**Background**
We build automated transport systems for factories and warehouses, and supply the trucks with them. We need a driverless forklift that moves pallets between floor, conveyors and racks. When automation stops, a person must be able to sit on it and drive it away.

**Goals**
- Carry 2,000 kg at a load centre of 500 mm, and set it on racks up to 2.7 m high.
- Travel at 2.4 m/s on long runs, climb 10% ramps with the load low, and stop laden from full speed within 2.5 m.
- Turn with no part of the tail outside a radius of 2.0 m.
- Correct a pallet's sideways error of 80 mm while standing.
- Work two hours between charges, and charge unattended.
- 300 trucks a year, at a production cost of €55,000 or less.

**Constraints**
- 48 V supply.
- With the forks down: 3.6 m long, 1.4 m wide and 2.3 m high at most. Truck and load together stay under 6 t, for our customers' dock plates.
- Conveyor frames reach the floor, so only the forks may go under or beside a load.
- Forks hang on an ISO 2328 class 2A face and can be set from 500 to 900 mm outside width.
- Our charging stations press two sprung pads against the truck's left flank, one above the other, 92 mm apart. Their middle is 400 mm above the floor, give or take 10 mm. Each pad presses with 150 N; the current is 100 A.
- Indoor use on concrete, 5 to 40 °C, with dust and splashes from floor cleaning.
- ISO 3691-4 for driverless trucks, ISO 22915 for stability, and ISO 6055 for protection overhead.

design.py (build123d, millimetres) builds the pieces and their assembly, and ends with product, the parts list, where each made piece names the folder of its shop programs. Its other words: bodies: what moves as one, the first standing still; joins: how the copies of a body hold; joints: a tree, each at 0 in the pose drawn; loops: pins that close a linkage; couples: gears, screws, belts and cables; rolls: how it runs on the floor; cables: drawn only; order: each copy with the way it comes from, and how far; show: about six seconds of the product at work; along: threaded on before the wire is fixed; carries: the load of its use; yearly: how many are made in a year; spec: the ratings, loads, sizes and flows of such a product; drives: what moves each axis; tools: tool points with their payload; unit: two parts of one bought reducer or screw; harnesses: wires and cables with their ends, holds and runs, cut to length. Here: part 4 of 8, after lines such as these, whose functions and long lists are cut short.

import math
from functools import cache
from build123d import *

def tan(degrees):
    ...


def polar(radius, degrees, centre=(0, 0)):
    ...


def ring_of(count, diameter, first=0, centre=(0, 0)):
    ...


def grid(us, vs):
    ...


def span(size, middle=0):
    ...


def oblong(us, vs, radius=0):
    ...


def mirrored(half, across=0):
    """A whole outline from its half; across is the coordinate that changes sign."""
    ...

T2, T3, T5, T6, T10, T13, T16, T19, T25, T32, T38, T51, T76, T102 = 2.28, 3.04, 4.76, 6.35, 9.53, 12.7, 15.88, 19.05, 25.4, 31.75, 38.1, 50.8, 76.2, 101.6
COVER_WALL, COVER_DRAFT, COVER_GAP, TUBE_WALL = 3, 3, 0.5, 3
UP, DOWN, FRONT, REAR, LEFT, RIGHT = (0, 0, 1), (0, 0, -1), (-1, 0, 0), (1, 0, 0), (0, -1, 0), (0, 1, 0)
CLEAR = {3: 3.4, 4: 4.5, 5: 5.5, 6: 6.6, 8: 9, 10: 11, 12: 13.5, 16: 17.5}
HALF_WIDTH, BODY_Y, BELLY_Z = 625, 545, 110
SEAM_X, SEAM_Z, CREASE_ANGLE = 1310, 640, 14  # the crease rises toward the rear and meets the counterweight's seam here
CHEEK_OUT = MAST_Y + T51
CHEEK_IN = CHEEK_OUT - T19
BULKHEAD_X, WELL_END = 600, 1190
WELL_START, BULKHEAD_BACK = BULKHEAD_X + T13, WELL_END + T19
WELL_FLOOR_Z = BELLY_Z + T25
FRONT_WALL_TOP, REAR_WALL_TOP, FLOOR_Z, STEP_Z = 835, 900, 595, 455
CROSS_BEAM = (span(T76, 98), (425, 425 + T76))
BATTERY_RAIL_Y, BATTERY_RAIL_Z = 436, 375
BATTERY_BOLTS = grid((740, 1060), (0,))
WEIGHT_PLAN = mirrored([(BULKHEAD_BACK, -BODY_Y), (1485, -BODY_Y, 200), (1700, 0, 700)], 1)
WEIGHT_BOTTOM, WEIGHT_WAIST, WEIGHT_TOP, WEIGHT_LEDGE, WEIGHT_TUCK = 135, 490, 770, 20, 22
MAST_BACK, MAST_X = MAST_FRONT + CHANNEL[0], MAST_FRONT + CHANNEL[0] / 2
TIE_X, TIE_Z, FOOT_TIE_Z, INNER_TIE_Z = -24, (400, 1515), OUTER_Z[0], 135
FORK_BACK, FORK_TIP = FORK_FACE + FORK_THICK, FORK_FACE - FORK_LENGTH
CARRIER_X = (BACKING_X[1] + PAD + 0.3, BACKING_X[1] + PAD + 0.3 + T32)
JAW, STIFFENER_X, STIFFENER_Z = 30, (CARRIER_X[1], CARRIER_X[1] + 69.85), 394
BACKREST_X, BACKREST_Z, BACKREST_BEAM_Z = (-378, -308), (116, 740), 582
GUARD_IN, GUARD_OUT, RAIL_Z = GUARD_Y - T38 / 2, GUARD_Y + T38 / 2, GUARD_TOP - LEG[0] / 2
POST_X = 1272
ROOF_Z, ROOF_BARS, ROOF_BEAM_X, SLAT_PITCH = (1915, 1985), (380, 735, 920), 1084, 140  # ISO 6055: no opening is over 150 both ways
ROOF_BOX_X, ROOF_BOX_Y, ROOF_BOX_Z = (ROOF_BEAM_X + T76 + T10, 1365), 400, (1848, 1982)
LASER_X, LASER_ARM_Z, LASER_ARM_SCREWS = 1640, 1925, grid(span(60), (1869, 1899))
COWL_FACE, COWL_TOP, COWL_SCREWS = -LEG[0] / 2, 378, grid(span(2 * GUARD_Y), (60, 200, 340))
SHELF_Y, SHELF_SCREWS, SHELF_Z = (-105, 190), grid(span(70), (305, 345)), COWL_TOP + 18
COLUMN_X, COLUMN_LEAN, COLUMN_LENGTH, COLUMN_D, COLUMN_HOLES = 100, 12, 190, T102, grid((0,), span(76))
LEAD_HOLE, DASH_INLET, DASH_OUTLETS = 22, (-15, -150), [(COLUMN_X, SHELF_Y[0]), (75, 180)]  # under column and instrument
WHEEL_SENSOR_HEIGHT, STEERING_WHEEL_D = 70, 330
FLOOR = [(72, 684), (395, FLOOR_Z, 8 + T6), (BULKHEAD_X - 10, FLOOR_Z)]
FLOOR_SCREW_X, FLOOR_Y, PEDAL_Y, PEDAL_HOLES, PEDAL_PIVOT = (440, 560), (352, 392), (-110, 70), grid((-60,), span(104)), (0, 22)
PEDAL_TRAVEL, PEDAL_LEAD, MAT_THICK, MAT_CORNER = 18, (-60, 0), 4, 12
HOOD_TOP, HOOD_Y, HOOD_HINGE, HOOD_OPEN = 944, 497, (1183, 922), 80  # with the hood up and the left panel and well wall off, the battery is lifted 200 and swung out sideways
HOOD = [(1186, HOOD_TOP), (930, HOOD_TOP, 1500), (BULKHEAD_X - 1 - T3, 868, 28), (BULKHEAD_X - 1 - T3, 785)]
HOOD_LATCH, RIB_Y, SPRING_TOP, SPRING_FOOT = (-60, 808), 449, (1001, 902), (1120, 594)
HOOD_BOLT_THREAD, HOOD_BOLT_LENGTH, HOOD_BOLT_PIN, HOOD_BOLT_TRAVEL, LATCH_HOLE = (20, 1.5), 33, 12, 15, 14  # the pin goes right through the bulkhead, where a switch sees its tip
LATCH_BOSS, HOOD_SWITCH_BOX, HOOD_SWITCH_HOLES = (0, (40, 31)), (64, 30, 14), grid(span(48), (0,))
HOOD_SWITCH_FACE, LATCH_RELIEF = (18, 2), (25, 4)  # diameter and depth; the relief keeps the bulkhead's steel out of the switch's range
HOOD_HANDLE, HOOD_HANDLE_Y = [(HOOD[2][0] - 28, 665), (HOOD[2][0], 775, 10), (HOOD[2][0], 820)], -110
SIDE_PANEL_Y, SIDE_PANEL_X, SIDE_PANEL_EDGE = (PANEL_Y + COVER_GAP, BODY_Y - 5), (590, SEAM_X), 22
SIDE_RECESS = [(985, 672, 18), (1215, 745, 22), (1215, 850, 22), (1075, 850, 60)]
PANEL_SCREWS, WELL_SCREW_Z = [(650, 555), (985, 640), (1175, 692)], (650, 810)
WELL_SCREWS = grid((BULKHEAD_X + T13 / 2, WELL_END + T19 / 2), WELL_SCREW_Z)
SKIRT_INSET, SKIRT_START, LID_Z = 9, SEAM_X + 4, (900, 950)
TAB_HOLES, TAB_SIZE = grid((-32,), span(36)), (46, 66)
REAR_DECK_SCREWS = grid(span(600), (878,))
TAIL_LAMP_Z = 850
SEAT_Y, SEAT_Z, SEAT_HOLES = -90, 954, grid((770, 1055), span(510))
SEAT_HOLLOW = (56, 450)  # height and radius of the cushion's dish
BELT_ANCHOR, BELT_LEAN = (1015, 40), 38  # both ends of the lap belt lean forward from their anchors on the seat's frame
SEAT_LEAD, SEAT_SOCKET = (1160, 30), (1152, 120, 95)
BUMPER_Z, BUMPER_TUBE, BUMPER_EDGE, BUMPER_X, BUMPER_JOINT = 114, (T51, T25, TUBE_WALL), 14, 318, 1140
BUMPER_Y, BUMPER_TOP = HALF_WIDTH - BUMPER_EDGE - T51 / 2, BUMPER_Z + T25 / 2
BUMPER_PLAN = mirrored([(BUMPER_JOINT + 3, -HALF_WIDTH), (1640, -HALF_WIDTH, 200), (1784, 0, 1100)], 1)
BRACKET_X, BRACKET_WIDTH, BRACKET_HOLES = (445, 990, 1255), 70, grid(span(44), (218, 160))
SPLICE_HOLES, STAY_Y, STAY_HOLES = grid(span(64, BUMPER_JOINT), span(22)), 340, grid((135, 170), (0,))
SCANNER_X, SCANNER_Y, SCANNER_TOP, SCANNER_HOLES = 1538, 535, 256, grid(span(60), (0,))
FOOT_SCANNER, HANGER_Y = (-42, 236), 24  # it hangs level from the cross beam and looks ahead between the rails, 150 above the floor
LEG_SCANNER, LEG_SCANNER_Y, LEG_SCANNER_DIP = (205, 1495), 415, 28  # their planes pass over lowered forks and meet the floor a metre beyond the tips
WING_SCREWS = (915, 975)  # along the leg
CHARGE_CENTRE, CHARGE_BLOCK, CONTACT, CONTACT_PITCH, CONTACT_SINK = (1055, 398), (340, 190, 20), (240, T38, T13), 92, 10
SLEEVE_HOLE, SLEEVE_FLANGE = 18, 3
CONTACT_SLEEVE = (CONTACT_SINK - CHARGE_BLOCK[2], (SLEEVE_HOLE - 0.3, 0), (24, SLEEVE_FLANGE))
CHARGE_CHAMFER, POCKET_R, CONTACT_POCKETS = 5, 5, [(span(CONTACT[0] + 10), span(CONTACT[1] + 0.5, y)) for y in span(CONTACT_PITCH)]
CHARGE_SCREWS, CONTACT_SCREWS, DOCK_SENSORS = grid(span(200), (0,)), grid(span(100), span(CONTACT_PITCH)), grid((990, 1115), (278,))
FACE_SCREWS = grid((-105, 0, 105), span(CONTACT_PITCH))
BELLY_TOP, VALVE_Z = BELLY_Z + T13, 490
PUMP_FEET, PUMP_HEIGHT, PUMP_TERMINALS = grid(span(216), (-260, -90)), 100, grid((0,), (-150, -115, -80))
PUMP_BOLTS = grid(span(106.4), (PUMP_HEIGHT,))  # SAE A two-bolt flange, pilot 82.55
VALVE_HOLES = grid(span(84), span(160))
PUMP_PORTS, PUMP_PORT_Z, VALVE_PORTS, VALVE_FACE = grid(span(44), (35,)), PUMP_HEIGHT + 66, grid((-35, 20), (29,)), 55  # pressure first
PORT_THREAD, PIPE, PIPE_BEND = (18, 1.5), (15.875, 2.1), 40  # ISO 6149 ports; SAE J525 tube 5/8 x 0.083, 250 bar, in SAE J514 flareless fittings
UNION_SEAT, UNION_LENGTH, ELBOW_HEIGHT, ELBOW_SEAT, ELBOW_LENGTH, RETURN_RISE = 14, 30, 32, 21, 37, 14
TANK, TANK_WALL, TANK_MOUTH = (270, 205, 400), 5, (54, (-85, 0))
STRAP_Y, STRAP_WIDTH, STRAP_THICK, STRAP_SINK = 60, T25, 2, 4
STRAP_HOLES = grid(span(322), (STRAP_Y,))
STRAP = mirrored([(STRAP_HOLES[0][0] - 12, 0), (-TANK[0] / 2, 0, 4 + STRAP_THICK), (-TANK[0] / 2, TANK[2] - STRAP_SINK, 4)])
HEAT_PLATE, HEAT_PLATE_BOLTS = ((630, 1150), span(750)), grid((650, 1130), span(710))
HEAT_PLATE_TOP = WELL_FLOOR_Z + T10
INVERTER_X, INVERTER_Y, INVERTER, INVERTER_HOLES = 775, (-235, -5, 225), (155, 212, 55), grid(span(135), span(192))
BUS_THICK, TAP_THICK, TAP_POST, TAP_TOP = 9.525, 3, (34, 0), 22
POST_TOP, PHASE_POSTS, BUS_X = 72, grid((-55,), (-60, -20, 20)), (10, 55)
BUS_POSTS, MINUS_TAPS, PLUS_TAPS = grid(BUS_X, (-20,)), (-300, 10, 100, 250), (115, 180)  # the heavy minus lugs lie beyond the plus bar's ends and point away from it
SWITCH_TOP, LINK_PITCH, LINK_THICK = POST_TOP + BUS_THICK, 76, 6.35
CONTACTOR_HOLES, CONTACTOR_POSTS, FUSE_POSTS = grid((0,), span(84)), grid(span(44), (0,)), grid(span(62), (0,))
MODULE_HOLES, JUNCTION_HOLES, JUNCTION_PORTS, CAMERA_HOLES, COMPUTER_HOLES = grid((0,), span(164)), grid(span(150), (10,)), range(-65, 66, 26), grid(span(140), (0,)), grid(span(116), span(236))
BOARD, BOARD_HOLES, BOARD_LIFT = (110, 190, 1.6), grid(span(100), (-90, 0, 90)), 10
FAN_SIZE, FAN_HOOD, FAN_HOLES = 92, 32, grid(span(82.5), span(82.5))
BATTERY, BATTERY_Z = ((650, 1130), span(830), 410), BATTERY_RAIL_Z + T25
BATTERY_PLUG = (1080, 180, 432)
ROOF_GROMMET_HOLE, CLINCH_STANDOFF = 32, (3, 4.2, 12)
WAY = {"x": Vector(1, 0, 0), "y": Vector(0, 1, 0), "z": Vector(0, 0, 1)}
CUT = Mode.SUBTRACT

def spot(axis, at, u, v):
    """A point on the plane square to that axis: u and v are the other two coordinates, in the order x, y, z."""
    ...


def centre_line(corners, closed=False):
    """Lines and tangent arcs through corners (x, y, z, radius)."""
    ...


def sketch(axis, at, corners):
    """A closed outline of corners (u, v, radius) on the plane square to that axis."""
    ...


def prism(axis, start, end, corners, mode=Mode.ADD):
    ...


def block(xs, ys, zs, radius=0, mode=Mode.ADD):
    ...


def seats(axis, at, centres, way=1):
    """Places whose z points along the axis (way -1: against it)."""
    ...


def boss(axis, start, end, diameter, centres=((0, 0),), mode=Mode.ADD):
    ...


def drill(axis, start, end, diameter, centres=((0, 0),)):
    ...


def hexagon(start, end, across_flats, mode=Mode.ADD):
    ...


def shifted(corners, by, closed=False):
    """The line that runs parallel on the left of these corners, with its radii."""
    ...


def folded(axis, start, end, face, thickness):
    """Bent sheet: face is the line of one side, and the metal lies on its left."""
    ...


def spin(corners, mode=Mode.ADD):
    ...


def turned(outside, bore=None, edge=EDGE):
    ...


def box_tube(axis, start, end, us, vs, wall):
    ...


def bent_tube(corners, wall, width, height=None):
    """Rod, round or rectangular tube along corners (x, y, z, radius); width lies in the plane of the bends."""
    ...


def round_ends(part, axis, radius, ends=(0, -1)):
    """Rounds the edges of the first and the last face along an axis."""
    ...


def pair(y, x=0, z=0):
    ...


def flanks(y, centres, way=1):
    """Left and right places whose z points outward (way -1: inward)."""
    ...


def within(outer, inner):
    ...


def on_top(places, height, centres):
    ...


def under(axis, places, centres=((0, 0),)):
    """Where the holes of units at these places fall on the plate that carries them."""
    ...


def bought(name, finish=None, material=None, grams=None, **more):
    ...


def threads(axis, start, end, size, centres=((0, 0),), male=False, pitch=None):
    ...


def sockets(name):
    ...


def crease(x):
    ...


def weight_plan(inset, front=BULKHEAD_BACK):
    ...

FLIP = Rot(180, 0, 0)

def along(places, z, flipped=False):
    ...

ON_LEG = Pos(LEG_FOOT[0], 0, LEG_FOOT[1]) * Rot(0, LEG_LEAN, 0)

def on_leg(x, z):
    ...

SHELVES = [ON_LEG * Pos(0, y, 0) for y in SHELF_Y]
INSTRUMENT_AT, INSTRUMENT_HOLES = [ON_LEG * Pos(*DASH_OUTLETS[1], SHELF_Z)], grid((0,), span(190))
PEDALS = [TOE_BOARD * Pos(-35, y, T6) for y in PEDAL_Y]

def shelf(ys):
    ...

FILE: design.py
@cache
def make_instrument_shelf():
    with BuildPart() as part:
        shelf((-125, 105))
        drill("z", SHELF_Z - T6, SHELF_Z, LEAD_HOLE, [(x, y - SHELF_Y[1]) for x, y in DASH_OUTLETS[1:]])
        drill("z", SHELF_Z - T6, SHELF_Z, 5, under("z", within([SHELVES[1].inverse()], on_top(INSTRUMENT_AT, 0, INSTRUMENT_HOLES))))
    return part.part


@cache
def make_instrument():
    with BuildPart() as instrument:
        block(span(120), span(172), (0, 32), 25)
        round_ends(instrument, "z", 8, [-1])
        block(span(55, -10), span(115), (30, 32), 4, CUT)
        boss("z", 32, 34, 12, grid((36,), (-45, -15, 15, 45)))
        block(span(24), span(208), (0, 6), 8)
        drill("z", 0, 6, CLEAR[5], INSTRUMENT_HOLES)
    return instrument.part


@cache
def make_column():
    with BuildPart() as column:
        boss("z", -30, COLUMN_LENGTH, COLUMN_D)
        drill("z", -30, COLUMN_LENGTH, COLUMN_D - 2 * TUBE_WALL)
        split(bisect_by=Plane.XY.rotated((0, -COLUMN_LEAN, 0)))
    return column.part


@cache
def make_column_flange():
    with BuildPart() as flange:
        boss("z", 0, T10, COLUMN_D + 12)
        drill("z", 0, T10, 6, COLUMN_HOLES)
        drill("z", 0, T10, 40, [(14, 0)])
    return flange.part


@cache
def make_wheel_sensor():
    with BuildPart() as sensor:
        turned((0, (COLUMN_D + 8, 10), (58, WHEEL_SENSOR_HEIGHT)), (0, (30.1, 20.1), (20.1, WHEEL_SENSOR_HEIGHT)), 1)
        drill("z", 0, 10, CLEAR[6], COLUMN_HOLES)
    return sensor.part


@cache
def make_wheel_sensor_shaft():
    with BuildPart() as shaft:
        turned((2, (30, 20), (20, WHEEL_SENSOR_HEIGHT + 0.1), (28, WHEEL_SENSOR_HEIGHT + 4), (12, WHEEL_SENSOR_HEIGHT + 40)))
        hexagon(WHEEL_SENSOR_HEIGHT + 4, WHEEL_SENSOR_HEIGHT + 22, 16)
    return shaft.part


@cache
def make_steering_wheel():
    radius, dish = STEERING_WHEEL_D / 2 - 14, 62
    with BuildPart() as wheel:
        spin([(0, 0), (28, 0), (42, 48, 8), (0, 48)])
        with BuildPart(mode=Mode.PRIVATE) as spoke:
            prism("y", *span(30), [(25, 20), (radius, dish - 7), (radius, dish + 6), (25, 38)])
        with BuildPart(mode=Mode.PRIVATE) as knob:
            spin([(0, -28), (8, -28), (8, 12), (24, 26, 8), (22, 52, 12), (0, 52)])
        with PolarLocations(0, 3):
            add(spoke.part)
        revolve(sketch("y", 0, oblong(span(28, radius), span(28, dish), 12)).rotate(Axis.Z, 60), Axis.Z)
        with Locations((*polar(radius - 32, 240), dish + 18)):
            add(knob.part)
        hexagon(0, 22, 16.1, CUT)
        drill("z", 22, 48, 34)
    return wheel.part


@cache
def make_floor_plate():
    with BuildPart() as floor:
        folded("y", *span(2 * FLOOR_Y[0]), FLOOR, T6)
        block((FLOOR[1][0] + 22, FLOOR[2][0]), span(2 * FLOOR_Y[1]), (FLOOR_Z, FLOOR_Z + T6), 8)
        drill("z", FLOOR_Z, FLOOR_Z + T6, CLEAR[6], grid(FLOOR_SCREW_X, span(CHEEK_IN + CHEEK_OUT)))
        with Locations(*on_top(PEDALS, 0, PEDAL_HOLES)):
            Cylinder(3, 3 * T6, mode=CUT)
        with Locations(*on_top(PEDALS, 0, [PEDAL_LEAD])):
            Cylinder(11, 3 * T6, mode=CUT)
    return floor.part


@cache
def make_floor_mat():
    with BuildPart() as mat:
        block((FLOOR[1][0] + 5, FLOOR[2][0] - 3), span(2 * FLOOR_Y[0]), (0, MAT_THICK), MAT_CORNER)
    return mat.part


@cache
def make_pedal_base():
    with BuildPart() as base:
        block((-110, 18), span(124), (0, 6), 10)
        for y in span(62):
            prism("y", *span(10, y), [(-24, 6), (16, 6), (14, 36, 10), (-14, 36, 10)])
        boss("y", *span(62), 10, [PEDAL_PIVOT])
        drill("z", 0, 6, CLEAR[6], PEDAL_HOLES)
    return base.part


@cache
def make_pedal():
    with BuildPart() as pedal:
        boss("y", *span(51.8), 26)
        block((-45, 0), span(51.8), (0, 12))
        block((-175, -38), span(78), (2, 14), 14)
        block((-105, -90), span(30), (6 - PEDAL_PIVOT[1], 2))
        with Locations(*[(x, 0, 14) for x in range(-160, -45, 18)]):
            Box(6, 60, 4)
        drill("y", *span(52), 10.1)
    return pedal.part


# ================================================================ hood, seat and covers

HOOD_LATCH_AT = seats("x", HOOD[2][0] - LATCH_BOSS[1][1], [HOOD_LATCH], -1)
HOOD_SWITCH_AT = seats("x", WELL_START, [HOOD_LATCH])
HOOD_ARCH = Pos(HOOD[1][0] + HOOD[1][2] * math.tan(math.atan2(HOOD_TOP - HOOD[2][1], HOOD[1][0] - HOOD[2][0]) / 2), 0, HOOD_TOP - HOOD[1][2])
HOOD_BOLT = "index plunger M20x1.5, pin 12, travel 15, without rest position"
SPRING_LENGTH = math.dist(SPRING_TOP, SPRING_FOOT)
SPRING_WAY = (spot("y", 0, *SPRING_TOP) - spot("y", 0, *SPRING_FOOT)).normalized()
SPRING_Y = RIB_Y + T13 + 6
SPRING_AT = [Location(Plane(spot("y", SPRING_Y, *SPRING_FOOT), SPRING_WAY, (0, 1, 0)))]
SEAT_AT = [Pos(0, SEAT_Y, SEAT_Z)]
HOOD_ROOM = [(1300, HOOD_TOP), *HOOD[1:], (1300, HOOD[-1][1])]


def on_skirt(side, inset, shift, z):
    """A place on the flat of the tail, with x pointing outward."""
    a, b = (Vector(c[0], side * abs(c[1])) for c in shifted(WEIGHT_PLAN, inset)[1:3])
    way = (b - a).normalized()
    return Location(Plane(a + way * (218 + shift) + Vector(0, 0, z), (abs(way.Y), side * way.X, 0), (0, 0, 1)))


SKIRT_FEET = [on_skirt(side, SKIRT_INSET + T2, -45, WEIGHT_TOP) for side in (-1, 1)]
LID_TABS = [on_skirt(side, SKIRT_INSET + T2, 45, LID_Z[0] + 10) * FLIP for side in (-1, 1)]
TAIL_LAMPS = [on_skirt(side, SKIRT_INSET, -35, TAIL_LAMP_Z) * Rot(0, 90, 0) for side in (-1, 1)]


@cache
def make_hood():
    with BuildPart() as hood:
        folded("y", -HOOD_Y, HOOD_Y, HOOD, T3)
        drill("x", HOOD[2][0], BULKHEAD_X, HOOD_BOLT_THREAD[0] + 1, [HOOD_LATCH])
        drill("z", HOOD_TOP - T3, HOOD_TOP, ROOF_GROMMET_HOLE, [SEAT_LEAD])
    return hood.part


@cache
def make_hood_rib():
    x, z = HOOD_HINGE
    with BuildPart() as rib:
        prism("y", 0, T13, [(BULKHEAD_X + 2, FRONT_WALL_TOP), (660, FRONT_WALL_TOP, 40), (SPRING_TOP[0] - 60, SPRING_TOP[1] - 12, 60), (SPRING_TOP[0] + 20, SPRING_TOP[1] - 12, 30), (1060, z - 15, 60), (x + 15, z - 15, 14), (x + 15, z + 19, 14), (1100, z + 19), (1100, 1000), (BULKHEAD_X + 2, 1000)])
        prism("y", 0, T13, shifted(HOOD_ROOM, T3, True), Mode.INTERSECT)
        drill("y", 0, T13, 12, [HOOD_HINGE])
        drill("y", 0, T13, 6, [SPRING_TOP])
    return rib.part


@cache
def make_hood_beam():
    with BuildPart() as beam:
        block(span(T19), span(2 * RIB_Y), (-T32, 0))
    return beam.part


@cache
def make_hinge_lug():
    x, z = HOOD_HINGE
    with BuildPart() as lug:
        prism("y", 0, T16, [(x - 15, 850), (WELL_END, 850), (WELL_END, REAR_WALL_TOP), (x + 15, REAR_WALL_TOP), (x + 15, z + 15, 14), (x - 15, z + 15, 14)])
        drill("y", 0, T16, 10, [HOOD_HINGE])
    return lug.part


@cache
def make_spring_lug():
    x, z = SPRING_FOOT
    with BuildPart() as lug:
        prism("y", 0, T13, [(x - 13, z - 13, 10), (WELL_END, z - 50), (WELL_END, z + 13), (x - 13, z + 13, 10)])
        drill("y", 0, T13, 6, [SPRING_FOOT])
    return lug.part


@cache
def make_gas_spring_rod():
    with BuildPart() as rod:
        boss("z", *span(11.6), 18)
        boss("x", 5, 250, 10)
        boss("x", 250, 262, 18.9)
        drill("z", *span(12), 8.1)
    return rod.part


@cache
def make_gas_spring_tube():
    with BuildPart() as tube:
        boss("z", *span(11.6), 18)
        boss("x", -30, -5, 10)
        boss("x", -274, -26, 22)
        drill("x", -254, -36, 19)
        drill("x", -274, -254, 10.1)
        drill("z", *span(12), 8.1)
    return tube.part


@cache
def make_latch_boss():
    with BuildPart() as part:
        turned(LATCH_BOSS)
        drill("z", 0, LATCH_BOSS[1][1], HOOD_BOLT_THREAD[0])
    return part.part


@cache
def make_hood_handle():
    with BuildPart() as handle:
        folded("y", *span(28, HOOD_HANDLE_Y), HOOD_HANDLE, T5)
    return handle.part


@cache
def make_hood_switch():
    wide, high, deep = HOOD_SWITCH_BOX
    with BuildPart() as switch:
        block(span(wide), span(high), (0, deep), 4)
        drill("z", 0, HOOD_SWITCH_FACE[1], HOOD_SWITCH_FACE[0])
        drill("z", 0, deep, CLEAR[5], HOOD_SWITCH_HOLES)
    return switch.part


@cache
def make_seat_riser():
    with BuildPart() as riser:
        prism("y", 0, T19, [(700, 850), (1090, 850), (1090, SEAT_Z, 4), (745, SEAT_Z, 8)])
        prism("y", 0, T19, HOOD_ROOM, CUT)
        drill("z", 850, SEAT_Z, 8, [(x, T19 / 2) for x, _ in SEAT_HOLES[::2]])
    return riser.part


SEAT = "suspension seat with retractable lap belt to ISO 24135-1, buckle and occupant switches, armrests and fingertip levers, CANopen"
BELT_AT = within(SEAT_AT, [Pos(BELT_ANCHOR[0], 0, BELT_ANCHOR[1]) * Rot(0, -BELT_LEAN, 0)])


@cache
def make_seat_frame():
    with BuildPart() as frame:
        block((745, 1130), span(540), (0, 7), 15)
        prism("y", *span(440), [(1020, 7), (1140, 7, 20), (1140, 150), (1125, 410, 8), (1105, 410), (1085, 110), (1020, 40)])
        for y, line in ((-250, [(1085, 7), (1130, 7), (1140, 240, 22), (1090, 240, 22)]), (250, [(1085, 7), (1130, 7), (1130, 280), (800, 280), (810, 200, 20), (1085, 110)])):
            prism("y", *span(12, y), line)
            prism("y", *span(12, y), [(BELT_ANCHOR[0] - 30, 7), (BELT_ANCHOR[0] + 20, 7), (BELT_ANCHOR[0] + 20, 60, 15), (BELT_ANCHOR[0] - 20, 60, 15)])
        block(span(28, SEAT_SOCKET[0]), span(36, SEAT_SOCKET[1]), (SEAT_SOCKET[2], SEAT_SOCKET[2] + 30))
        drill("z", 0, 7, CLEAR[8], SEAT_HOLES)
    return frame.part


@cache
def make_belt_retractor():
    with BuildPart() as retractor:
        prism("y", -310, -256, mirrored([(26, -22, 20), (26, 60, 60), (14, 115, 8)]))
        round_ends(retractor, "y", 5, [0])
        boss("y", -316, -310, 18)
        block(span(2), span(48, -283), (115, 130))  # the webbing, wound in up to its tongue
        prism("x", *span(3), [(y - 283, *rest) for y, *rest in mirrored([(27, 130, 3), (27, 146, 5), (12, 152), (12, 180, 6)])])
        prism("x", *span(3), oblong(span(12, -283), (162, 173), 2), CUT)
    return retractor.part


@cache
def make_belt_buckle():
    with BuildPart() as buckle:
        prism("y", 238, 244, oblong(span(26), (-13, 110), 12))
        block(span(48), (216, 244), (100, 165), 8)
        block(span(34), (219, 233), (165, 171), 4)  # release button
    return buckle.part


@cache
def make_seat_cushion():
    with BuildPart() as cushion:
        prism("y", *span(470), [(580, 7, 32), (1019, 7, 32), (1019, 85, 32), (850, 112, 400), (580, 85, 36)])
        round_ends(cushion, "y", 28)
        with Locations(Pos(850, 0, SEAT_HOLLOW[0] + SEAT_HOLLOW[1]) * Rot(0, 90, 0)):
            Cylinder(SEAT_HOLLOW[1], 600, mode=CUT)
    return cushion.part


@cache
def make_seat_back():
    with BuildPart() as back:
        prism("y", *span(460), [(950, 112, 32), (1085.1, 112, 30), (1106.5, 433, 30), (1030, 433, 36), (965, 270, 250)])
        round_ends(back, "y", 26)
        with Locations(Pos(560, 0, 300) * Rot(0, 8, 0)):
            Cylinder(460, 600, mode=CUT)
    return back.part


@cache
def make_lever_armrest():
    with BuildPart() as arm:
        prism("y", 256, 385, [(700, 255, 16), (1125, 272, 20), (1125, 345, 20), (700, 345, 22)])
        round_ends(arm, "y", 12)
        boss("z", 345, 372, 14, grid((745,), (285, 320, 355)))
    return arm.part


@cache
def make_folded_armrest():
    with BuildPart() as arm:
        prism("y", -308, -256, [(1070, 175, 18), (1122, 165, 18), (1168, 450, 18), (1122, 460, 18)])
        round_ends(arm, "y", 10)
    return arm.part


@cache
def make_well_wall():
    with BuildPart() as wall:
        prism("y", 0, T5, [(BULKHEAD_X - 4, STEP_Z + T5 + 2), (WELL_END - 5, crease(WELL_END)), (1220, crease(WELL_END), 5), (1220, 935, 5), (930, 935, 1500), (BULKHEAD_X - 4, 860, 25)])
        drill("y", 0, T5, CLEAR[6], WELL_SCREWS)
        drill("y", 0, T5, 5, PANEL_SCREWS)
    return wall.part


@cache
def panel_body(inset, trim=0):
    """The right side panel's outside, or with inset the tool that it is formed over."""
    (front, back), (rim, face) = SIDE_PANEL_X, SIDE_PANEL_Y
    edge, lean = [(front, crease(front) + 2, 32), (back, crease(back) + 2, 32), (back, LID_Z[1], 32), (930, LID_Z[1], 1500), (front, 873, 50)], (face - rim - inset) * tan(COVER_DRAFT)
    with BuildPart() as body:
        loft([sketch("y", rim - trim, shifted(edge, inset - trim * tan(COVER_DRAFT), True)), sketch("y", face - inset, shifted(edge, inset + lean, True))], ruled=True)
        round_ends(body, "y", SIDE_PANEL_EDGE - inset, [-1])
        loft([sketch("y", face - inset + k * 7 - 7, shifted(SIDE_RECESS, 7 - 7 * k - inset * tan(22.5), True)) for k in (0, 2)], ruled=True, mode=CUT)
    return body.part


@cache
def make_right_panel():
    with BuildPart() as panel:
        add(panel_body(0))
        add(panel_body(COVER_WALL), mode=CUT)
        drill("y", *SIDE_PANEL_Y, CLEAR[6], PANEL_SCREWS)
    return panel.part


@cache
def make_left_panel():
    with BuildPart() as panel:
        mirror(make_right_panel(), Plane.XZ)
    return panel.part


@cache
def make_standoff(size, flats, length, stud):
    with BuildPart() as post:
        hexagon(0, length, flats)
        boss("z", -stud, 0, size)
        drill("z", length - 2 * size, length, size)
    return post.part


def standoff(size, length, stud):
    return bought(f"hexagon standoff M{size} x {length}, male and female", "zinc steel", "steel", threads=threads("z", 0, -stud, size, male=True) + threads("z", length, length - 2 * size, size))


@cache
def make_rear_deck():
    with BuildPart() as deck:
        folded("y", *span(2 * GUARD_IN - 4), [(SKIRT_START - 1, HOOD_TOP), (BULKHEAD_BACK, HOOD_TOP, 3 + T3), (BULKHEAD_BACK, 864)], T3)
        drill("x", BULKHEAD_BACK, BULKHEAD_BACK + T3, CLEAR[6], REAR_DECK_SCREWS)
        for y in span(2 * GUARD_IN):
            block(span(50, POST_X), span(76, y), (HOOD_TOP - T3, HOOD_TOP), 15, CUT)
    return deck.part


@cache
def make_rear_skirt():
    with BuildPart() as form:
        prism("z", SEAM_Z, LID_Z[0] + 10, weight_plan(SKIRT_INSET, SKIRT_START))
        prism("y", -600, 600, [(1000, crease(1000) + 2), (1750, crease(1750) + 2), (1750, 500), (1000, 500)], CUT)
    with BuildPart() as skirt:
        add(Solid.thicken(Shell([face for face in form.faces() if abs(face.normal_at().Z) < 0.1 and face.normal_at().X > -0.9]), -T2))
        with Locations(*TAIL_LAMPS):
            Cylinder(CLEAR[16] / 2, 4 * T2, mode=CUT)
    return skirt.part


@cache
def make_skirt_tab(hole=CLEAR[6]):
    leg, wide = TAB_SIZE
    with BuildPart() as tab:
        folded("y", *span(wide), [(-leg, 0), (0, 0, 7 + T6), (0, leg)], T6)
        drill("z", 0, T6, hole, TAB_HOLES)
    return tab.part


@cache
def make_rear_lid_tab():
    return make_skirt_tab(6)


def lid_body(inset, trim=0):
    """The rear lid's outside, or with inset the tool that it is formed over; the tool runs on past the open front."""
    rim, high = SKIRT_INSET - COVER_WALL - 1.5 + inset, LID_Z[1] - inset
    with BuildPart() as body:
        loft([sketch("z", z, weight_plan(rim + (z - LID_Z[0]) * tan(COVER_DRAFT), SKIRT_START - 40 + (z - LID_Z[0]) * tan(COVER_DRAFT))) for z in (LID_Z[0] - trim, high)], ruled=True)
        fillet(body.faces().sort_by(Axis.Z)[-1].edges().sort_by(Axis.X)[1:], SIDE_PANEL_EDGE - inset)
    return body.part


@cache
def make_rear_lid():
    with BuildPart() as lid:
        add(lid_body(0))
        add(lid_body(COVER_WALL), mode=CUT)
        split(bisect_by=Plane.YZ.offset(SKIRT_START))
        drill("z", *LID_Z, CLEAR[6], under("z", LID_TABS, TAB_HOLES))
    return lid.part


@cache
def make_tail_lamp():
    with BuildPart() as lamp:
        block(span(80), span(100), (0, 14), 12)
        round_ends(lamp, "z", 6, [-1])
        boss("z", -20, 0, 16)
    return lamp.part


# ================================================================ bumper, scanners and charging contact

BRACKETS = [Pos(x, side * BODY_Y, 0) * Rot(0, 0, 90 - 90 * side) for side in (-1, 1) for x in BRACKET_X]
SCANNERS = pair(SCANNER_Y, SCANNER_X, SCANNER_TOP)
FOOT_SCANNER_AT = [Pos(FOOT_SCANNER[0], 0, FOOT_SCANNER[1]) * Rot(0, 0, 180)]
LEG_SCANNERS = within(pair(LEG_SCANNER_Y, *LEG_SCANNER), [Rot(0, -LEG_SCANNER_DIP, 0) * Rot(0, 0, 180)])
WING_HOLES = [on_leg(0, z) for z in WING_SCREWS]
CHARGE_AT = flanks(BODY_Y, [CHARGE_CENTRE])[:1]
REAR_RAIL = [(x, y, BUMPER_Z, r) for x, y, r in shifted(BUMPER_PLAN, HALF_WIDTH - BUMPER_Y)]
BRACKET_TOP = BRACKET_HOLES[0][1] + 14


def inside_rail(side):
    """A place on the rear rail's inner face, level with the counterweight's underside, with x pointing inward."""
    a, b = (Vector(c[0], side * abs(c[1]), WEIGHT_BOTTOM) for c in shifted(BUMPER_PLAN, BUMPER_EDGE + T51)[1:3])
    return Location(Plane(b + (a - b) * (STAY_Y / abs(a.Y)), (b - a).cross(WAY["z"]) * side, UP))


BUMPER_STAYS = [inside_rail(side) for side in (-1, 1)]


@cache
def make_side_rail():
    with BuildPart() as rail:
        box_tube("x", BUMPER_X, BUMPER_JOINT - 3, span(T51), span(T25, BUMPER_Z), TUBE_WALL)
        drill("z", BUMPER_Z, BUMPER_TOP, CLEAR[6], SPLICE_HOLES[:2])
    return rail.part


@cache
def make_rear_rail():
    with BuildPart() as rail:
        bent_tube(REAR_RAIL, BUMPER_TUBE[2], *BUMPER_TUBE[:2])
        drill("z", BUMPER_Z, BUMPER_TOP, CLEAR[6], under("z", pair(BUMPER_Y), SPLICE_HOLES[2:]))
    return rail.part


@cache
def make_side_edge():
    with BuildPart() as edge:
        prism("x", *span(815), mirrored([(-BUMPER_EDGE, 12.5), (0, 12.5, 9)], 1))
    return edge.part


@cache
def make_rear_edge():
    with BuildPart() as edge:
        sweep(sketch("x", BUMPER_PLAN[0][0], mirrored([(BUMPER_EDGE - HALF_WIDTH, 12.5), (-HALF_WIDTH, 12.5, 9)], 1)), centre_line([(x, y, 0, r) for x, y, _, r in REAR_RAIL]))
    return edge.part


@cache
def make_rail_insert():
    with BuildPart() as insert:
        block((6, 46), span(38), (-T10, 0))
        drill("z", -T10, 0, 6, [(x - BUMPER_JOINT, y) for x, y in SPLICE_HOLES[2:]])
    return insert.part


@cache
def make_bumper_stay():
    with BuildPart() as stay:
        block((0, STAY_HOLES[1][0] + 16), span(T51), (-T25, 0))
        drill("z", -T25, 0, CLEAR[10], STAY_HOLES)
    return stay.part


@cache
def make_splice_plate():
    with BuildPart() as plate:
        block(span(96, BUMPER_JOINT), span(44), (0, T5), 5)
        drill("z", 0, T5, CLEAR[6], SPLICE_HOLES)
    return plate.part


@cache
def make_bumper_bracket():
    with BuildPart() as bracket:
        folded("x", *span(BRACKET_WIDTH), [(0, BRACKET_TOP), (0, BUMPER_TOP, 8 + T6), (58, BUMPER_TOP)], T6)
        drill("y", 0, T6, CLEAR[8], BRACKET_HOLES)
    return bracket.part


@cache
def make_bracket_rib():
    low = BUMPER_TOP + T6
    with BuildPart() as rib:
        prism("x", *span(T6), [(T6 + 9, low), (52, low), (52, low + 8), (T6 + 8, BRACKET_TOP - 6), (T6, BRACKET_TOP - 6), (T6, low + 9)])
    return rib.part


@cache
def make_scanner_arm():
    with BuildPart() as arm:
        block((BRACKET_X[2] + BRACKET_WIDTH / 2, SCANNER_X - 55), (0, T6), (SCANNER_TOP - 57.15, SCANNER_TOP))
    return arm.part


@cache
def make_scanner_roof():
    with BuildPart() as roof:
        prism("z", 0, T6, mirrored([(-100, 22, 5), (-45, 54, 20), (56, 54, 40)], 1))
        drill("z", 0, T6, CLEAR[6], SCANNER_HOLES)
    return roof.part


@cache
def make_scanner_hanger():  # it passes in front of the brakes
    (x, z), beam = FOOT_SCANNER, CROSS_BEAM[1][0]
    with BuildPart() as hanger:
        folded("x", x - 42, CROSS_BEAM[0][1], [(-30, z), (HANGER_Y + T6, z, 10 + T6), (HANGER_Y + T6, beam)], T6)
        prism("y", -30, HANGER_Y + T6, [(x - 42, z), (x + 42, z), (x + 42, z + 32), (15, 315, 100), (118, beam - 20, 20), (118, beam), (74, beam), (x - 42, z + 32)], Mode.INTERSECT)
        drill("z", z, z + T6, CLEAR[6], under("z", FOOT_SCANNER_AT, SCANNER_HOLES))
    return hanger.part


@cache
def make_scanner_wing():
    top = LEG_SCANNER[1] + 35
    with BuildPart() as wing:
        prism("y", 0, T5, [(150, top, 6), (160, 1470, 20), (*on_leg(-10, 745), 10), (*on_leg(18, 745), 10), (*on_leg(18, WING_SCREWS[1] + 18), 10), (*on_leg(-18, WING_SCREWS[1] + 18), 10), (275, top, 6)])
        drill("y", 0, T5, CLEAR[6], WING_HOLES)
    return wing.part


@cache
def make_scanner_shelf():
    with BuildPart() as shelf:
        block(span(80), (-40, GUARD_OUT - LEG_SCANNER_Y), span(T6))
        drill("z", *span(T6), CLEAR[6], SCANNER_HOLES)
    return shelf.part


@cache
def make_scanner():
    with BuildPart() as scanner:
        block(span(96), span(96), (-62, 0), 24)
        round_ends(scanner, "z", 5, [0])
        drill("z", -12, 0, 6, SCANNER_HOLES)
        sockets("Scanner")
    return scanner.part


@cache
def make_scanner_window():
    with BuildPart() as window:
        spin([(0, 0), (42, 0), (34, -48, 5), (0, -48)])
    return window.part


@cache
def make_grommet(hole, wall):
    with BuildPart() as grommet:
        turned((-2, (hole + 2, 0), (hole, wall), (hole + 7, wall + 3)), (-2, (hole - 5, wall + 3)))
    return grommet.part


@cache
def make_charging_block():
    long, high, thick = CHARGE_BLOCK
    with BuildPart() as part:
        block(span(long), span(high), (0, thick))
        chamfer(part.edges().group_by(Axis.Z)[-1], CHARGE_CHAMFER)
        for pocket in CONTACT_POCKETS:
            block(*pocket, (thick - CONTACT_SINK, thick), POCKET_R, CUT)
        drill("z", 0, thick, CLEAR[8], CHARGE_SCREWS)
        drill("z", 0, thick, SLEEVE_HOLE, CONTACT_SCREWS)
        drill("z", 0, thick, 5, FACE_SCREWS)
    return part.part


@cache
def make_charging_contact():
    with BuildPart() as contact:
        block(span(CONTACT[0]), span(CONTACT[1]), (0, CONTACT[2]))
        drill("z", 0, CONTACT[2], 8, [(x, 0) for x, _ in CONTACT_SCREWS[::2]])
        with Locations(*[(x, 0, CONTACT[2]) for x, _ in FACE_SCREWS[::2]]):
            CounterSinkHole(CLEAR[5] / 2, 5.6, CONTACT[2], 90)
    return contact.part


@cache
def make_contact_sleeve():  # carries the current and the bolt's preload through the block
    with BuildPart() as sleeve:
        turned(CONTACT_SLEEVE)
        drill("z", CONTACT_SLEEVE[0], SLEEVE_FLANGE, CLEAR[8])
    return sleeve.part


@cache
def make_docking_sensor():
    with BuildPart() as sensor:
        hexagon(0, 8, 22)
        boss("z", -32, 10, 16)
    return sensor.part


# ================================================================ hydraulics

PUMP_AT, TANK_AT, VALVE_AT = [Pos(365, -25, BELLY_TOP)], [Pos(418, 250, BELLY_TOP)], [Pos(220, 0, VALVE_Z)]
PUMP_UNION_AT = on_top(PUMP_AT, PUMP_PORT_Z, PUMP_PORTS[:1])
ELBOWS = [at * Rot(0, 0, turn) for at, turn in zip(within(VALVE_AT, seats("x", VALVE_FACE, VALVE_PORTS)), (-90, RETURN_RISE))]
PIPE_FOOT, PIPE_HEAD = along(PUMP_UNION_AT, UNION_SEAT)[0].position, (ELBOWS[0] * Pos(ELBOW_SEAT, 0, ELBOW_HEIGHT)).position
PRESSURE_PIPE = [tuple(PIPE_FOOT), (*(PIPE_FOOT + Vector(UP) * 55), PIPE_BEND), (*(PIPE_HEAD + Vector(DOWN) * 55), PIPE_BEND), tuple(PIPE_HEAD)]
PORT_STUD = threads("z", 0, -12, PORT_THREAD[0], male=True, pitch=PORT_THREAD[1])


@cache
def make_pump_motor():
    top = 2 * PUMP_HEIGHT + 20
    with BuildPart() as motor:
        boss("y", -310, -40, 190, [(0, PUMP_HEIGHT)])
        round_ends(motor, "y", 6)
        for _, y in PUMP_FEET[:2]:
            block(span(240), span(40, y), (0, 13), 6)
        block(span(44), (-170, -60), (top - 40, top - 10), 4)
        boss("z", top - 10, top, 18, PUMP_TERMINALS)
        sockets("Pump motor")
        drill("z", top - 18, top, 8, PUMP_TERMINALS)
        drill("z", 0, 13, CLEAR[10], PUMP_FEET)
        drill("y", -47, -40, 82.6, [(0, PUMP_HEIGHT)])
        drill("y", -72, -40, 16, [(0, PUMP_HEIGHT)])
        drill("y", -60, -40, 10, PUMP_BOLTS)
    return motor.part


@cache
def make_gear_pump():
    with BuildPart() as pump:
        prism("y", -40, -27, [(-90, PUMP_HEIGHT, 16), (0, PUMP_HEIGHT - 58, 45), (90, PUMP_HEIGHT, 16), (0, PUMP_HEIGHT + 58, 45)])
        prism("y", -27, 70, oblong(span(84), span(104, PUMP_HEIGHT), 22))
        boss("y", -46, -40, 82.55, [(0, PUMP_HEIGHT)])
        boss("y", -70, -40, 15.9, [(0, PUMP_HEIGHT)])
        boss("z", PUMP_HEIGHT, PUMP_PORT_Z, 28, PUMP_PORTS)
        drill("z", PUMP_PORT_Z - 14, PUMP_PORT_Z, PORT_THREAD[0], PUMP_PORTS[:1])
        drill("y", -40, -27, CLEAR[10], PUMP_BOLTS)
    return pump.part


def tank_body(inset):
    long, wide, high = TANK
    with BuildPart() as body:
        block(span(long - 2 * inset), span(wide - 2 * inset), (inset, high - inset))
        fillet(body.edges(), 18 - inset)
        prism("x", *span(long), oblong(span(STRAP_WIDTH + 0.6 + 2 * inset, STRAP_Y), (high - STRAP_SINK - inset, high + 20), inset), CUT)
    return body.part


@cache
def make_oil_tank():
    with BuildPart() as tank:
        add(tank_body(0))
        add(tank_body(TANK_WALL), mode=CUT)
        drill("z", TANK[2] - 10, TANK[2], TANK_MOUTH[0], TANK_MOUTH[1:])
    return tank.part


@cache
def make_tank_strap():
    with BuildPart() as strap:
        folded("y", *span(STRAP_WIDTH, STRAP_Y), STRAP, STRAP_THICK)
        drill("z", 0, STRAP_THICK, CLEAR[8], STRAP_HOLES)
    return strap.part


@cache
def make_tank_filter():
    with BuildPart() as part:
        turned((25 - TANK[2], (24, -160), (50, 0), (84, 40), (44, 52)), edge=1)
        spin([(24, -10.2), (25.4, -10.2), (25.4, -11.5), (24, -16)])  # barb under the seal
        boss("y", -52, 0, 26, grid(span(40), (20,)))
    return part.part


@cache
def make_valve_block():
    with BuildPart() as valve:
        block(span(2 * VALVE_FACE), span(184), (0, 58), 3)
        boss("z", 58, 108, 36, grid(span(50), (-46, 0, 46)))
        sockets("Valve block")
        drill("z", 0, 58, CLEAR[8], VALVE_HOLES)
        drill("x", VALVE_FACE - 14, VALVE_FACE, PORT_THREAD[0], VALVE_PORTS)
    return valve.part


@cache
def make_pump_union():
    with BuildPart() as union:
        boss("z", -12, UNION_LENGTH, PORT_THREAD[0])
        hexagon(0, 8, 24)
        hexagon(UNION_LENGTH - 17, UNION_LENGTH, 27)
        drill("z", -12, UNION_SEAT, PIPE[0] - 2 * PIPE[1])
        drill("z", UNION_SEAT, UNION_LENGTH, PIPE[0])
    return union.part


@cache
def make_valve_elbow():  # its passage is left out
    leg = [(0, ELBOW_HEIGHT)]
    with BuildPart() as elbow:
        boss("z", -12, ELBOW_HEIGHT, PORT_THREAD[0])
        hexagon(0, 8, 24)
        block(span(22), span(22), span(22, ELBOW_HEIGHT), 4)
        boss("x", 0, ELBOW_LENGTH, 20, leg)
        prism("x", ELBOW_LENGTH - 17, ELBOW_LENGTH, ring_of(6, 31, centre=leg[0]))
        drill("x", ELBOW_SEAT, ELBOW_LENGTH, PIPE[0], leg)
    return elbow.part


@cache
def make_pressure_pipe():  # pump and valve stand too close for a hose's bend, and both are fast on the frame
    with BuildPart() as pipe:
        bent_tube(PRESSURE_PIPE, PIPE[1], PIPE[0])
    return pipe.part


# ================================================================ electrics

INVERTERS = [Pos(INVERTER_X, y, HEAT_PLATE_TOP) for y in INVERTER_Y]
BUS_BARS = [Pos(INVERTER_X + x, 0, HEAT_PLATE_TOP + POST_TOP) for x in BUS_X]
# The main contactor and all four fuses lie just inside the hatch; the charging contactor lies behind the charging block.
MAIN_X = INVERTER_X + BUS_X[1] + LINK_PITCH + CONTACTOR_POSTS[1][0]
CONTACTORS = [Pos(MAIN_X, PLUS_TAPS[1], HEAT_PLATE_TOP), Pos(945, -285, HEAT_PLATE_TOP)]
FUSE_AT = [CONTACTORS[0] * Pos(CONTACTOR_POSTS[1][0], LINK_PITCH + FUSE_POSTS[1][0], 0) * Rot(0, 0, 90)]
CONVERTER_AT, PRECHARGE_AT = ([Pos(945, y, HEAT_PLATE_TOP)] for y in (35, -140))

BOARDS = [Pos(1060, 235, HEAT_PLATE_TOP + BOARD_LIFT), Pos(sum(ROOF_BOX_X) / 2, -150, ROOF_BOX_Z[0] + CLINCH_STANDOFF[2])]
COMPUTER_AT = [Pos(sum(ROOF_BOX_X) / 2, 230, ROOF_BOX_Z[0] + T3)]
REAR_UNITS = pair(270, 1300, WEIGHT_TOP)
FAN_AT = seats("x", WELL_END, [(-194, 300)], -1)
FAN_HOOD_AT = seats("x", BULKHEAD_BACK, under("x", FAN_AT))
FRONT_BOXES = [Location(Plane((BULKHEAD_X, y, 545), (0, -1, 0), (-1, 0, 0))) for y in (-230, -30)]
MAST_BOX = [Location(Plane((TIE_X + T19, -110, TIE_Z[0] + T38), (0, -1, 0), (1, 0, 0)))]
SHIFTER_BOX, CAMERA_AT = ([Location(Plane((FORK_BACK - T10, 0, z), across, FRONT))] for z, across in ((410, RIGHT), (205, LEFT)))
ROOF_GROMMETS = seats("x", ROOF_BOX_X[0] + T3, grid((-330, -20, 26), (1900,)), -1) + seats("x", ROOF_BOX_X[1] - T3, [(0, 1952)])
POSTS, FUSE_ENDS = on_top(CONTACTORS, SWITCH_TOP, CONTACTOR_POSTS), on_top(FUSE_AT, SWITCH_TOP, FUSE_POSTS)
TAPS = [at for bar, taps in zip(BUS_BARS, (MINUS_TAPS, PLUS_TAPS)) for at in on_top([bar], BUS_THICK, grid((0,), taps))]
LINKS = [TAPS[-1], POSTS[1] * Rot(0, 0, 90)]
BRANCH_FUSES = [FUSE_ENDS[0] * Pos(0, 0, LINK_THICK) * Rot(0, 0, 90), TAPS[-2], POSTS[1] * Pos(0, 0, LINK_THICK) * Rot(0, 0, -70)]
LINK_BOLTS = along([TAPS[-1], POSTS[0]], LINK_THICK) + along(BRANCH_FUSES[::-2], TAP_THICK)
TERMINALS = [*on_top(INVERTERS, POST_TOP, PHASE_POSTS), *POSTS[2:], *TAPS[:-2], *along(BRANCH_FUSES[1:2], TAP_THICK), *on_top(BRANCH_FUSES, TAP_TOP, [TAP_POST]),
             FUSE_ENDS[1], *on_top(PUMP_AT, 2 * PUMP_HEIGHT + 20, PUMP_TERMINALS)]


@cache
def make_heat_plate():
    with BuildPart() as plate:
        block(*HEAT_PLATE, (0, T10), 10)
        drill("z", 0, T10, CLEAR[8], HEAT_PLATE_BOLTS)
        drill("z", 0, T10, 6, under("z", INVERTERS, INVERTER_HOLES) + under("z", CONTACTORS + FUSE_AT + PRECHARGE_AT, CONTACTOR_HOLES) + under("z", CONVERTER_AT, MODULE_HOLES))
        drill("z", 0, T10, 3, under("z", BOARDS[:1], BOARD_HOLES))
    return plate.part


@cache
def make_inverter():
    long, wide, high = INVERTER
    with BuildPart() as inverter:
        block(span(long - 6), span(wide - 40), (8, high), 10)
        round_ends(inverter, "z", 4, [-1])
        block(span(long), span(wide), (0, 8), 6)
        boss("z", high, POST_TOP, 20, PHASE_POSTS + BUS_POSTS)
        drill("z", POST_TOP - 18, POST_TOP, 8, PHASE_POSTS + BUS_POSTS)
        drill("z", 0, 8, CLEAR[6], INVERTER_HOLES)
        sockets("Inverter")
    return inverter.part


def bus_bar(taps):
    """Insulated with epoxy powder, but for its contact faces."""
    posts = [y + BUS_POSTS[0][1] for y in INVERTER_Y]
    with BuildPart() as bar:
        block(span(T25), (min(*posts, *taps) - 16, max(*posts, *taps) + 16), (0, BUS_THICK))
        drill("z", 0, BUS_THICK, CLEAR[8], grid((0,), posts))
        drill("z", 0, BUS_THICK, 8, grid((0,), taps))
    return bar.part


@cache
def make_minus_bus_bar():
    return bus_bar(MINUS_TAPS)


@cache
def make_plus_bus_bar():
    return bus_bar(PLUS_TAPS)


@cache
def make_bus_link():
    with BuildPart() as link:
        block((-12, LINK_PITCH + 12), span(T25), (0, LINK_THICK))
        drill("z", 0, LINK_THICK, CLEAR[8], grid((0, LINK_PITCH), (0,)))
    return link.part


def switchgear(long, wide, high, posts=()):
    block(span(long), span(wide), (0, high), 6)
    block(span(24), span(102), (0, 8), 6)
    drill("z", 0, 8, CLEAR[6], CONTACTOR_HOLES)
    if posts:
        boss("z", 0, SWITCH_TOP, 20, posts)
        drill("z", SWITCH_TOP - 18, SWITCH_TOP, 8, posts)


@cache
def make_precharge_relay():
    with BuildPart() as relay:
        switchgear(60, 62, 50)
        sockets("Precharge relay")
    return relay.part


@cache
def make_contactor():
    with BuildPart() as contactor:
        switchgear(74, 70, SWITCH_TOP - 12, CONTACTOR_POSTS)
        sockets("Contactor")
    return contactor.part


@cache
def make_main_fuse():
    with BuildPart() as fuse:
        switchgear(90, 36, SWITCH_TOP - 12, FUSE_POSTS)
    return fuse.part


@cache
def make_branch_fuse():
    with BuildPart() as fuse:
        block((-10, TAP_POST[0]), span(20), (0, TAP_THICK), 4)
        block(span(22, TAP_POST[0]), span(22), (-6, TAP_TOP), 3)
        drill("z", 0, TAP_THICK, 8.5)
        drill("z", TAP_TOP - 18, TAP_TOP, 8, [TAP_POST])
    return fuse.part


def module(long, high):
    block(span(long), span(146), (0, high), 6)
    block(span(long), span(182), (0, 8), 6)
    drill("z", 0, 8, CLEAR[6], MODULE_HOLES)


@cache
def make_converter():
    with BuildPart() as converter:
        module(84, 45)
        sockets("Converter")
    return converter.part


@cache
def make_safety_controller():
    with BuildPart() as controller:
        module(172, 40)
        sockets("Safety controller")
    return controller.part


@cache
def make_steering_drive():
    with BuildPart() as drive:
        module(130, 45)
        sockets("Steering drive")
    return drive.part


@cache
def make_fan():
    with BuildPart() as fan:
        block(span(FAN_SIZE), span(FAN_SIZE), (0, 25), 4)
        drill("z", 0, 25, FAN_SIZE - 5)
        boss("z", 0, 25, 36)
        with Locations((0, 0, 12.5)), PolarLocations(30, 7):
            Box(28, 22, 1.5, rotation=(40, 0, 0))
        drill("z", 0, 25, CLEAR[4], FAN_HOLES)
    return fan.part


@cache
def make_fan_filter():  # beside the tyres' track, and open only downward
    with BuildPart() as hood:
        block(span(FAN_SIZE + 12), span(FAN_SIZE + 12), (0, FAN_HOOD), 6)
        block(span(72), (-FAN_SIZE, FAN_SIZE / 2), (6, FAN_HOOD - 2), mode=CUT)
        drill("z", 0, FAN_HOOD - 2, FAN_SIZE - 6)  # the mat is left out
        drill("z", 0, FAN_HOOD, CLEAR[4], FAN_HOLES)
    return hood.part


@cache
def make_control_board():
    with BuildPart() as board:
        block(span(BOARD[0]), span(BOARD[1]), (0, BOARD[2]))
        drill("z", 0, BOARD[2], 3.2, BOARD_HOLES)
    return board.part


@cache
def make_navigation_computer():
    with BuildPart() as computer:
        block(span(140), span(216), (0, 66), 4)
        block(span(132), span(252), (0, 3), 4)
        with Locations((0, 0, 66)), GridLocations(12, 0, 10, 1):
            Box(7, 216, 24, mode=CUT)
        drill("z", 0, 3, CLEAR[5], COMPUTER_HOLES)
        sockets("Navigation computer")
    return computer.part


@cache
def make_junction_box():
    with BuildPart() as box:
        block(span(168), span(44), (0, 22), 4)
        boss("y", -28, 0, 15, grid(JUNCTION_PORTS, (12,)))
        drill("z", 0, 22, CLEAR[5], JUNCTION_HOLES)
    return box.part


@cache
def make_pallet_camera():
    with BuildPart() as camera:
        block(span(124), span(32), (0, 26), 14)
        block(span(156), span(18), (0, 4), 6)
        drill("z", 24, 26, 14, grid((-44, 0, 44), (0,)))
        drill("z", 0, 4, CLEAR[5], CAMERA_HOLES)
    return camera.part


@cache
def make_battery():
    xs, ys, high = BATTERY
    with BuildPart() as battery:
        block(xs, ys, (0, high), 10)
        block((xs[0] + 8, xs[1] - 8), (ys[0] + 8, ys[1] - 8), (high - 45, high), 4, CUT)
        drill("y", *ys, 25, grid(span(200, sum(xs) / 2), (high - 24,)))
        for box in ((-110, -40), (BATTERY_PLUG[1] - 70, BATTERY_PLUG[1])):
            block(span(80, BATTERY_PLUG[0]), box, (high - 45, high + 40), 5)
        sockets("Battery")
        for x, _ in BATTERY_BOLTS:
            block(span(60, x), span(2 * BATTERY_RAIL_Y + 36), (0, 10), 8)
        drill("z", 0, 10, CLEAR[12], under("z", pair(BATTERY_RAIL_Y), BATTERY_BOLTS))
    return battery.part


# ================================================================ what holds the wiring


def leg_spot(x, y, z):
    return tuple((ON_LEG * Pos(x, y, z)).position)


LEG_UP, LEG_BACK = tuple(ON_LEG.z_axis.direction), tuple(ON_LEG.x_axis.direction)
HANDS = [(1, "left", -1), (2, "right", 1)]
MOUNTS = {  # the copy that carries it, its place, the face's normal, the way of the bundle, the bundle's diameter
    "board": ("Heat plate-1", (1060, 50, HEAT_PLATE_TOP), UP, LEFT, 17),
    "contactors": ("Heat plate-1", (1005, -72, HEAT_PLATE_TOP), UP, FRONT, 15),
    "window": ("Heat plate-1", (670, -120, HEAT_PLATE_TOP), UP, FRONT, 12),
    "hood head": ("Front bulkhead-1", (WELL_START, HOOD_LATCH[0], 640), REAR, DOWN, 6),
    "hood foot": ("Front bulkhead-1", (WELL_START, -365, 410), REAR, DOWN, 6),
    "riser foot": ("Rear bulkhead-1", (WELL_END, 200, 350), FRONT, UP, 26),
    "riser head": ("Rear bulkhead-1", (WELL_END, 20, 735), FRONT, UP, 26),
    "fan": ("Rear bulkhead-1", (WELL_END, 70, 215), FRONT, LEFT, 13),
    "left corner": ("Rear bulkhead-1", (WELL_END, -390, 230), FRONT, LEFT, 11),
    "steering foot": ("Rear bulkhead-1", (WELL_END, 275, 420), FRONT, UP, 10),
    "steering head": ("Rear bulkhead-1", (WELL_END, 130, 720), FRONT, UP, 10),
    "battery head": ("Rear bulkhead-1", (WELL_END, 370, 660), FRONT, DOWN, 30),
    "battery foot": ("Rear bulkhead-1", (WELL_END, 335, 470), FRONT, DOWN, 30),
    "stop head": ("Rear bulkhead-1", (WELL_END, -135, 720), FRONT, UP, 22),
    "stop foot": ("Rear bulkhead-1", (WELL_END, -280, 330), FRONT, UP, 22),
    "stop rear": ("Well floor-1", (1060, -400, WELL_FLOOR_Z), UP, REAR, 22),
    "stop front": ("Well floor-1", (740, -400, WELL_FLOOR_Z), UP, REAR, 22),
    "scanner rear": ("Belly plate-1", (515, -190, BELLY_TOP), UP, RIGHT, 14),
    "scanner front": ("Belly plate-1", (300, 50, BELLY_TOP), UP, FRONT, 14),
    "torque head": ("Rear bulkhead-1", (WELL_END, -85, 530), FRONT, DOWN, 13),
    "torque foot": ("Rear bulkhead-1", (WELL_END, -85, 340), FRONT, DOWN, 13),
    "torque plate": ("Heat plate-1", (1040, -212, HEAT_PLATE_TOP), UP, FRONT, 13),
    "torque lane": ("Heat plate-1", (880, 80, HEAT_PLATE_TOP), UP, RIGHT, 8),
    "dash root": ("Valve shelf-1", (262, -80, VALVE_Z - T13), DOWN, FRONT, 19),
    "dash foot": ("Cowl-1", leg_spot(COWL_FACE, DASH_INLET[1], -35), LEG_BACK, LEG_UP, 13),
    "dash": ("Cowl-1", leg_spot(COWL_FACE, DASH_INLET[1], 150), LEG_BACK, LEG_UP, 13),
    "beam": ("Cross beam-1", (110, -280, CROSS_BEAM[1][1]), UP, RIGHT, 7),
    "right beam": ("Cross beam-1", (110, 280, CROSS_BEAM[1][1]), UP, LEFT, 6),
    "shelf": ("Valve shelf-1", (185, 60, VALVE_Z - T13), DOWN, RIGHT, 11),
    "left odometer": ("Cheek-1", (400, -CHEEK_IN, 420), RIGHT, REAR, 6),
    "right odometer": ("Valve shelf-1", (262, 85, VALVE_Z - T13), DOWN, REAR, 6),
    "roof trunk": ("Roof beam-1", (1110, 130, ROOF_Z[1] - T51), DOWN, LEFT, 12),
    "laser": ("Laser arm-1", (1440, 0, LASER_ARM_Z), UP, REAR, 7),
    "channel": ("Outer channel-1", (MAST_BACK, -310, 745), REAR, DOWN, 6),
    "carrier": ("Carrier bar-1", (CARRIER_X[1], 60, 215), REAR, RIGHT, 6),
    "stiffener": ("Carrier stiffener-1", (STIFFENER_X[1], 110, STIFFENER_Z), REAR, UP, 12),
    "backrest": ("Backrest beam-1", (BACKREST_X[0], -230, 625), REAR, LEFT, 13),
    "backrest head": ("Backrest beam-1", (BACKREST_X[0], -200, 705), REAR, RIGHT, 12),
    "backrest foot": ("Backrest beam-1", (BACKREST_X[0], 26, 620), REAR, DOWN, 12),
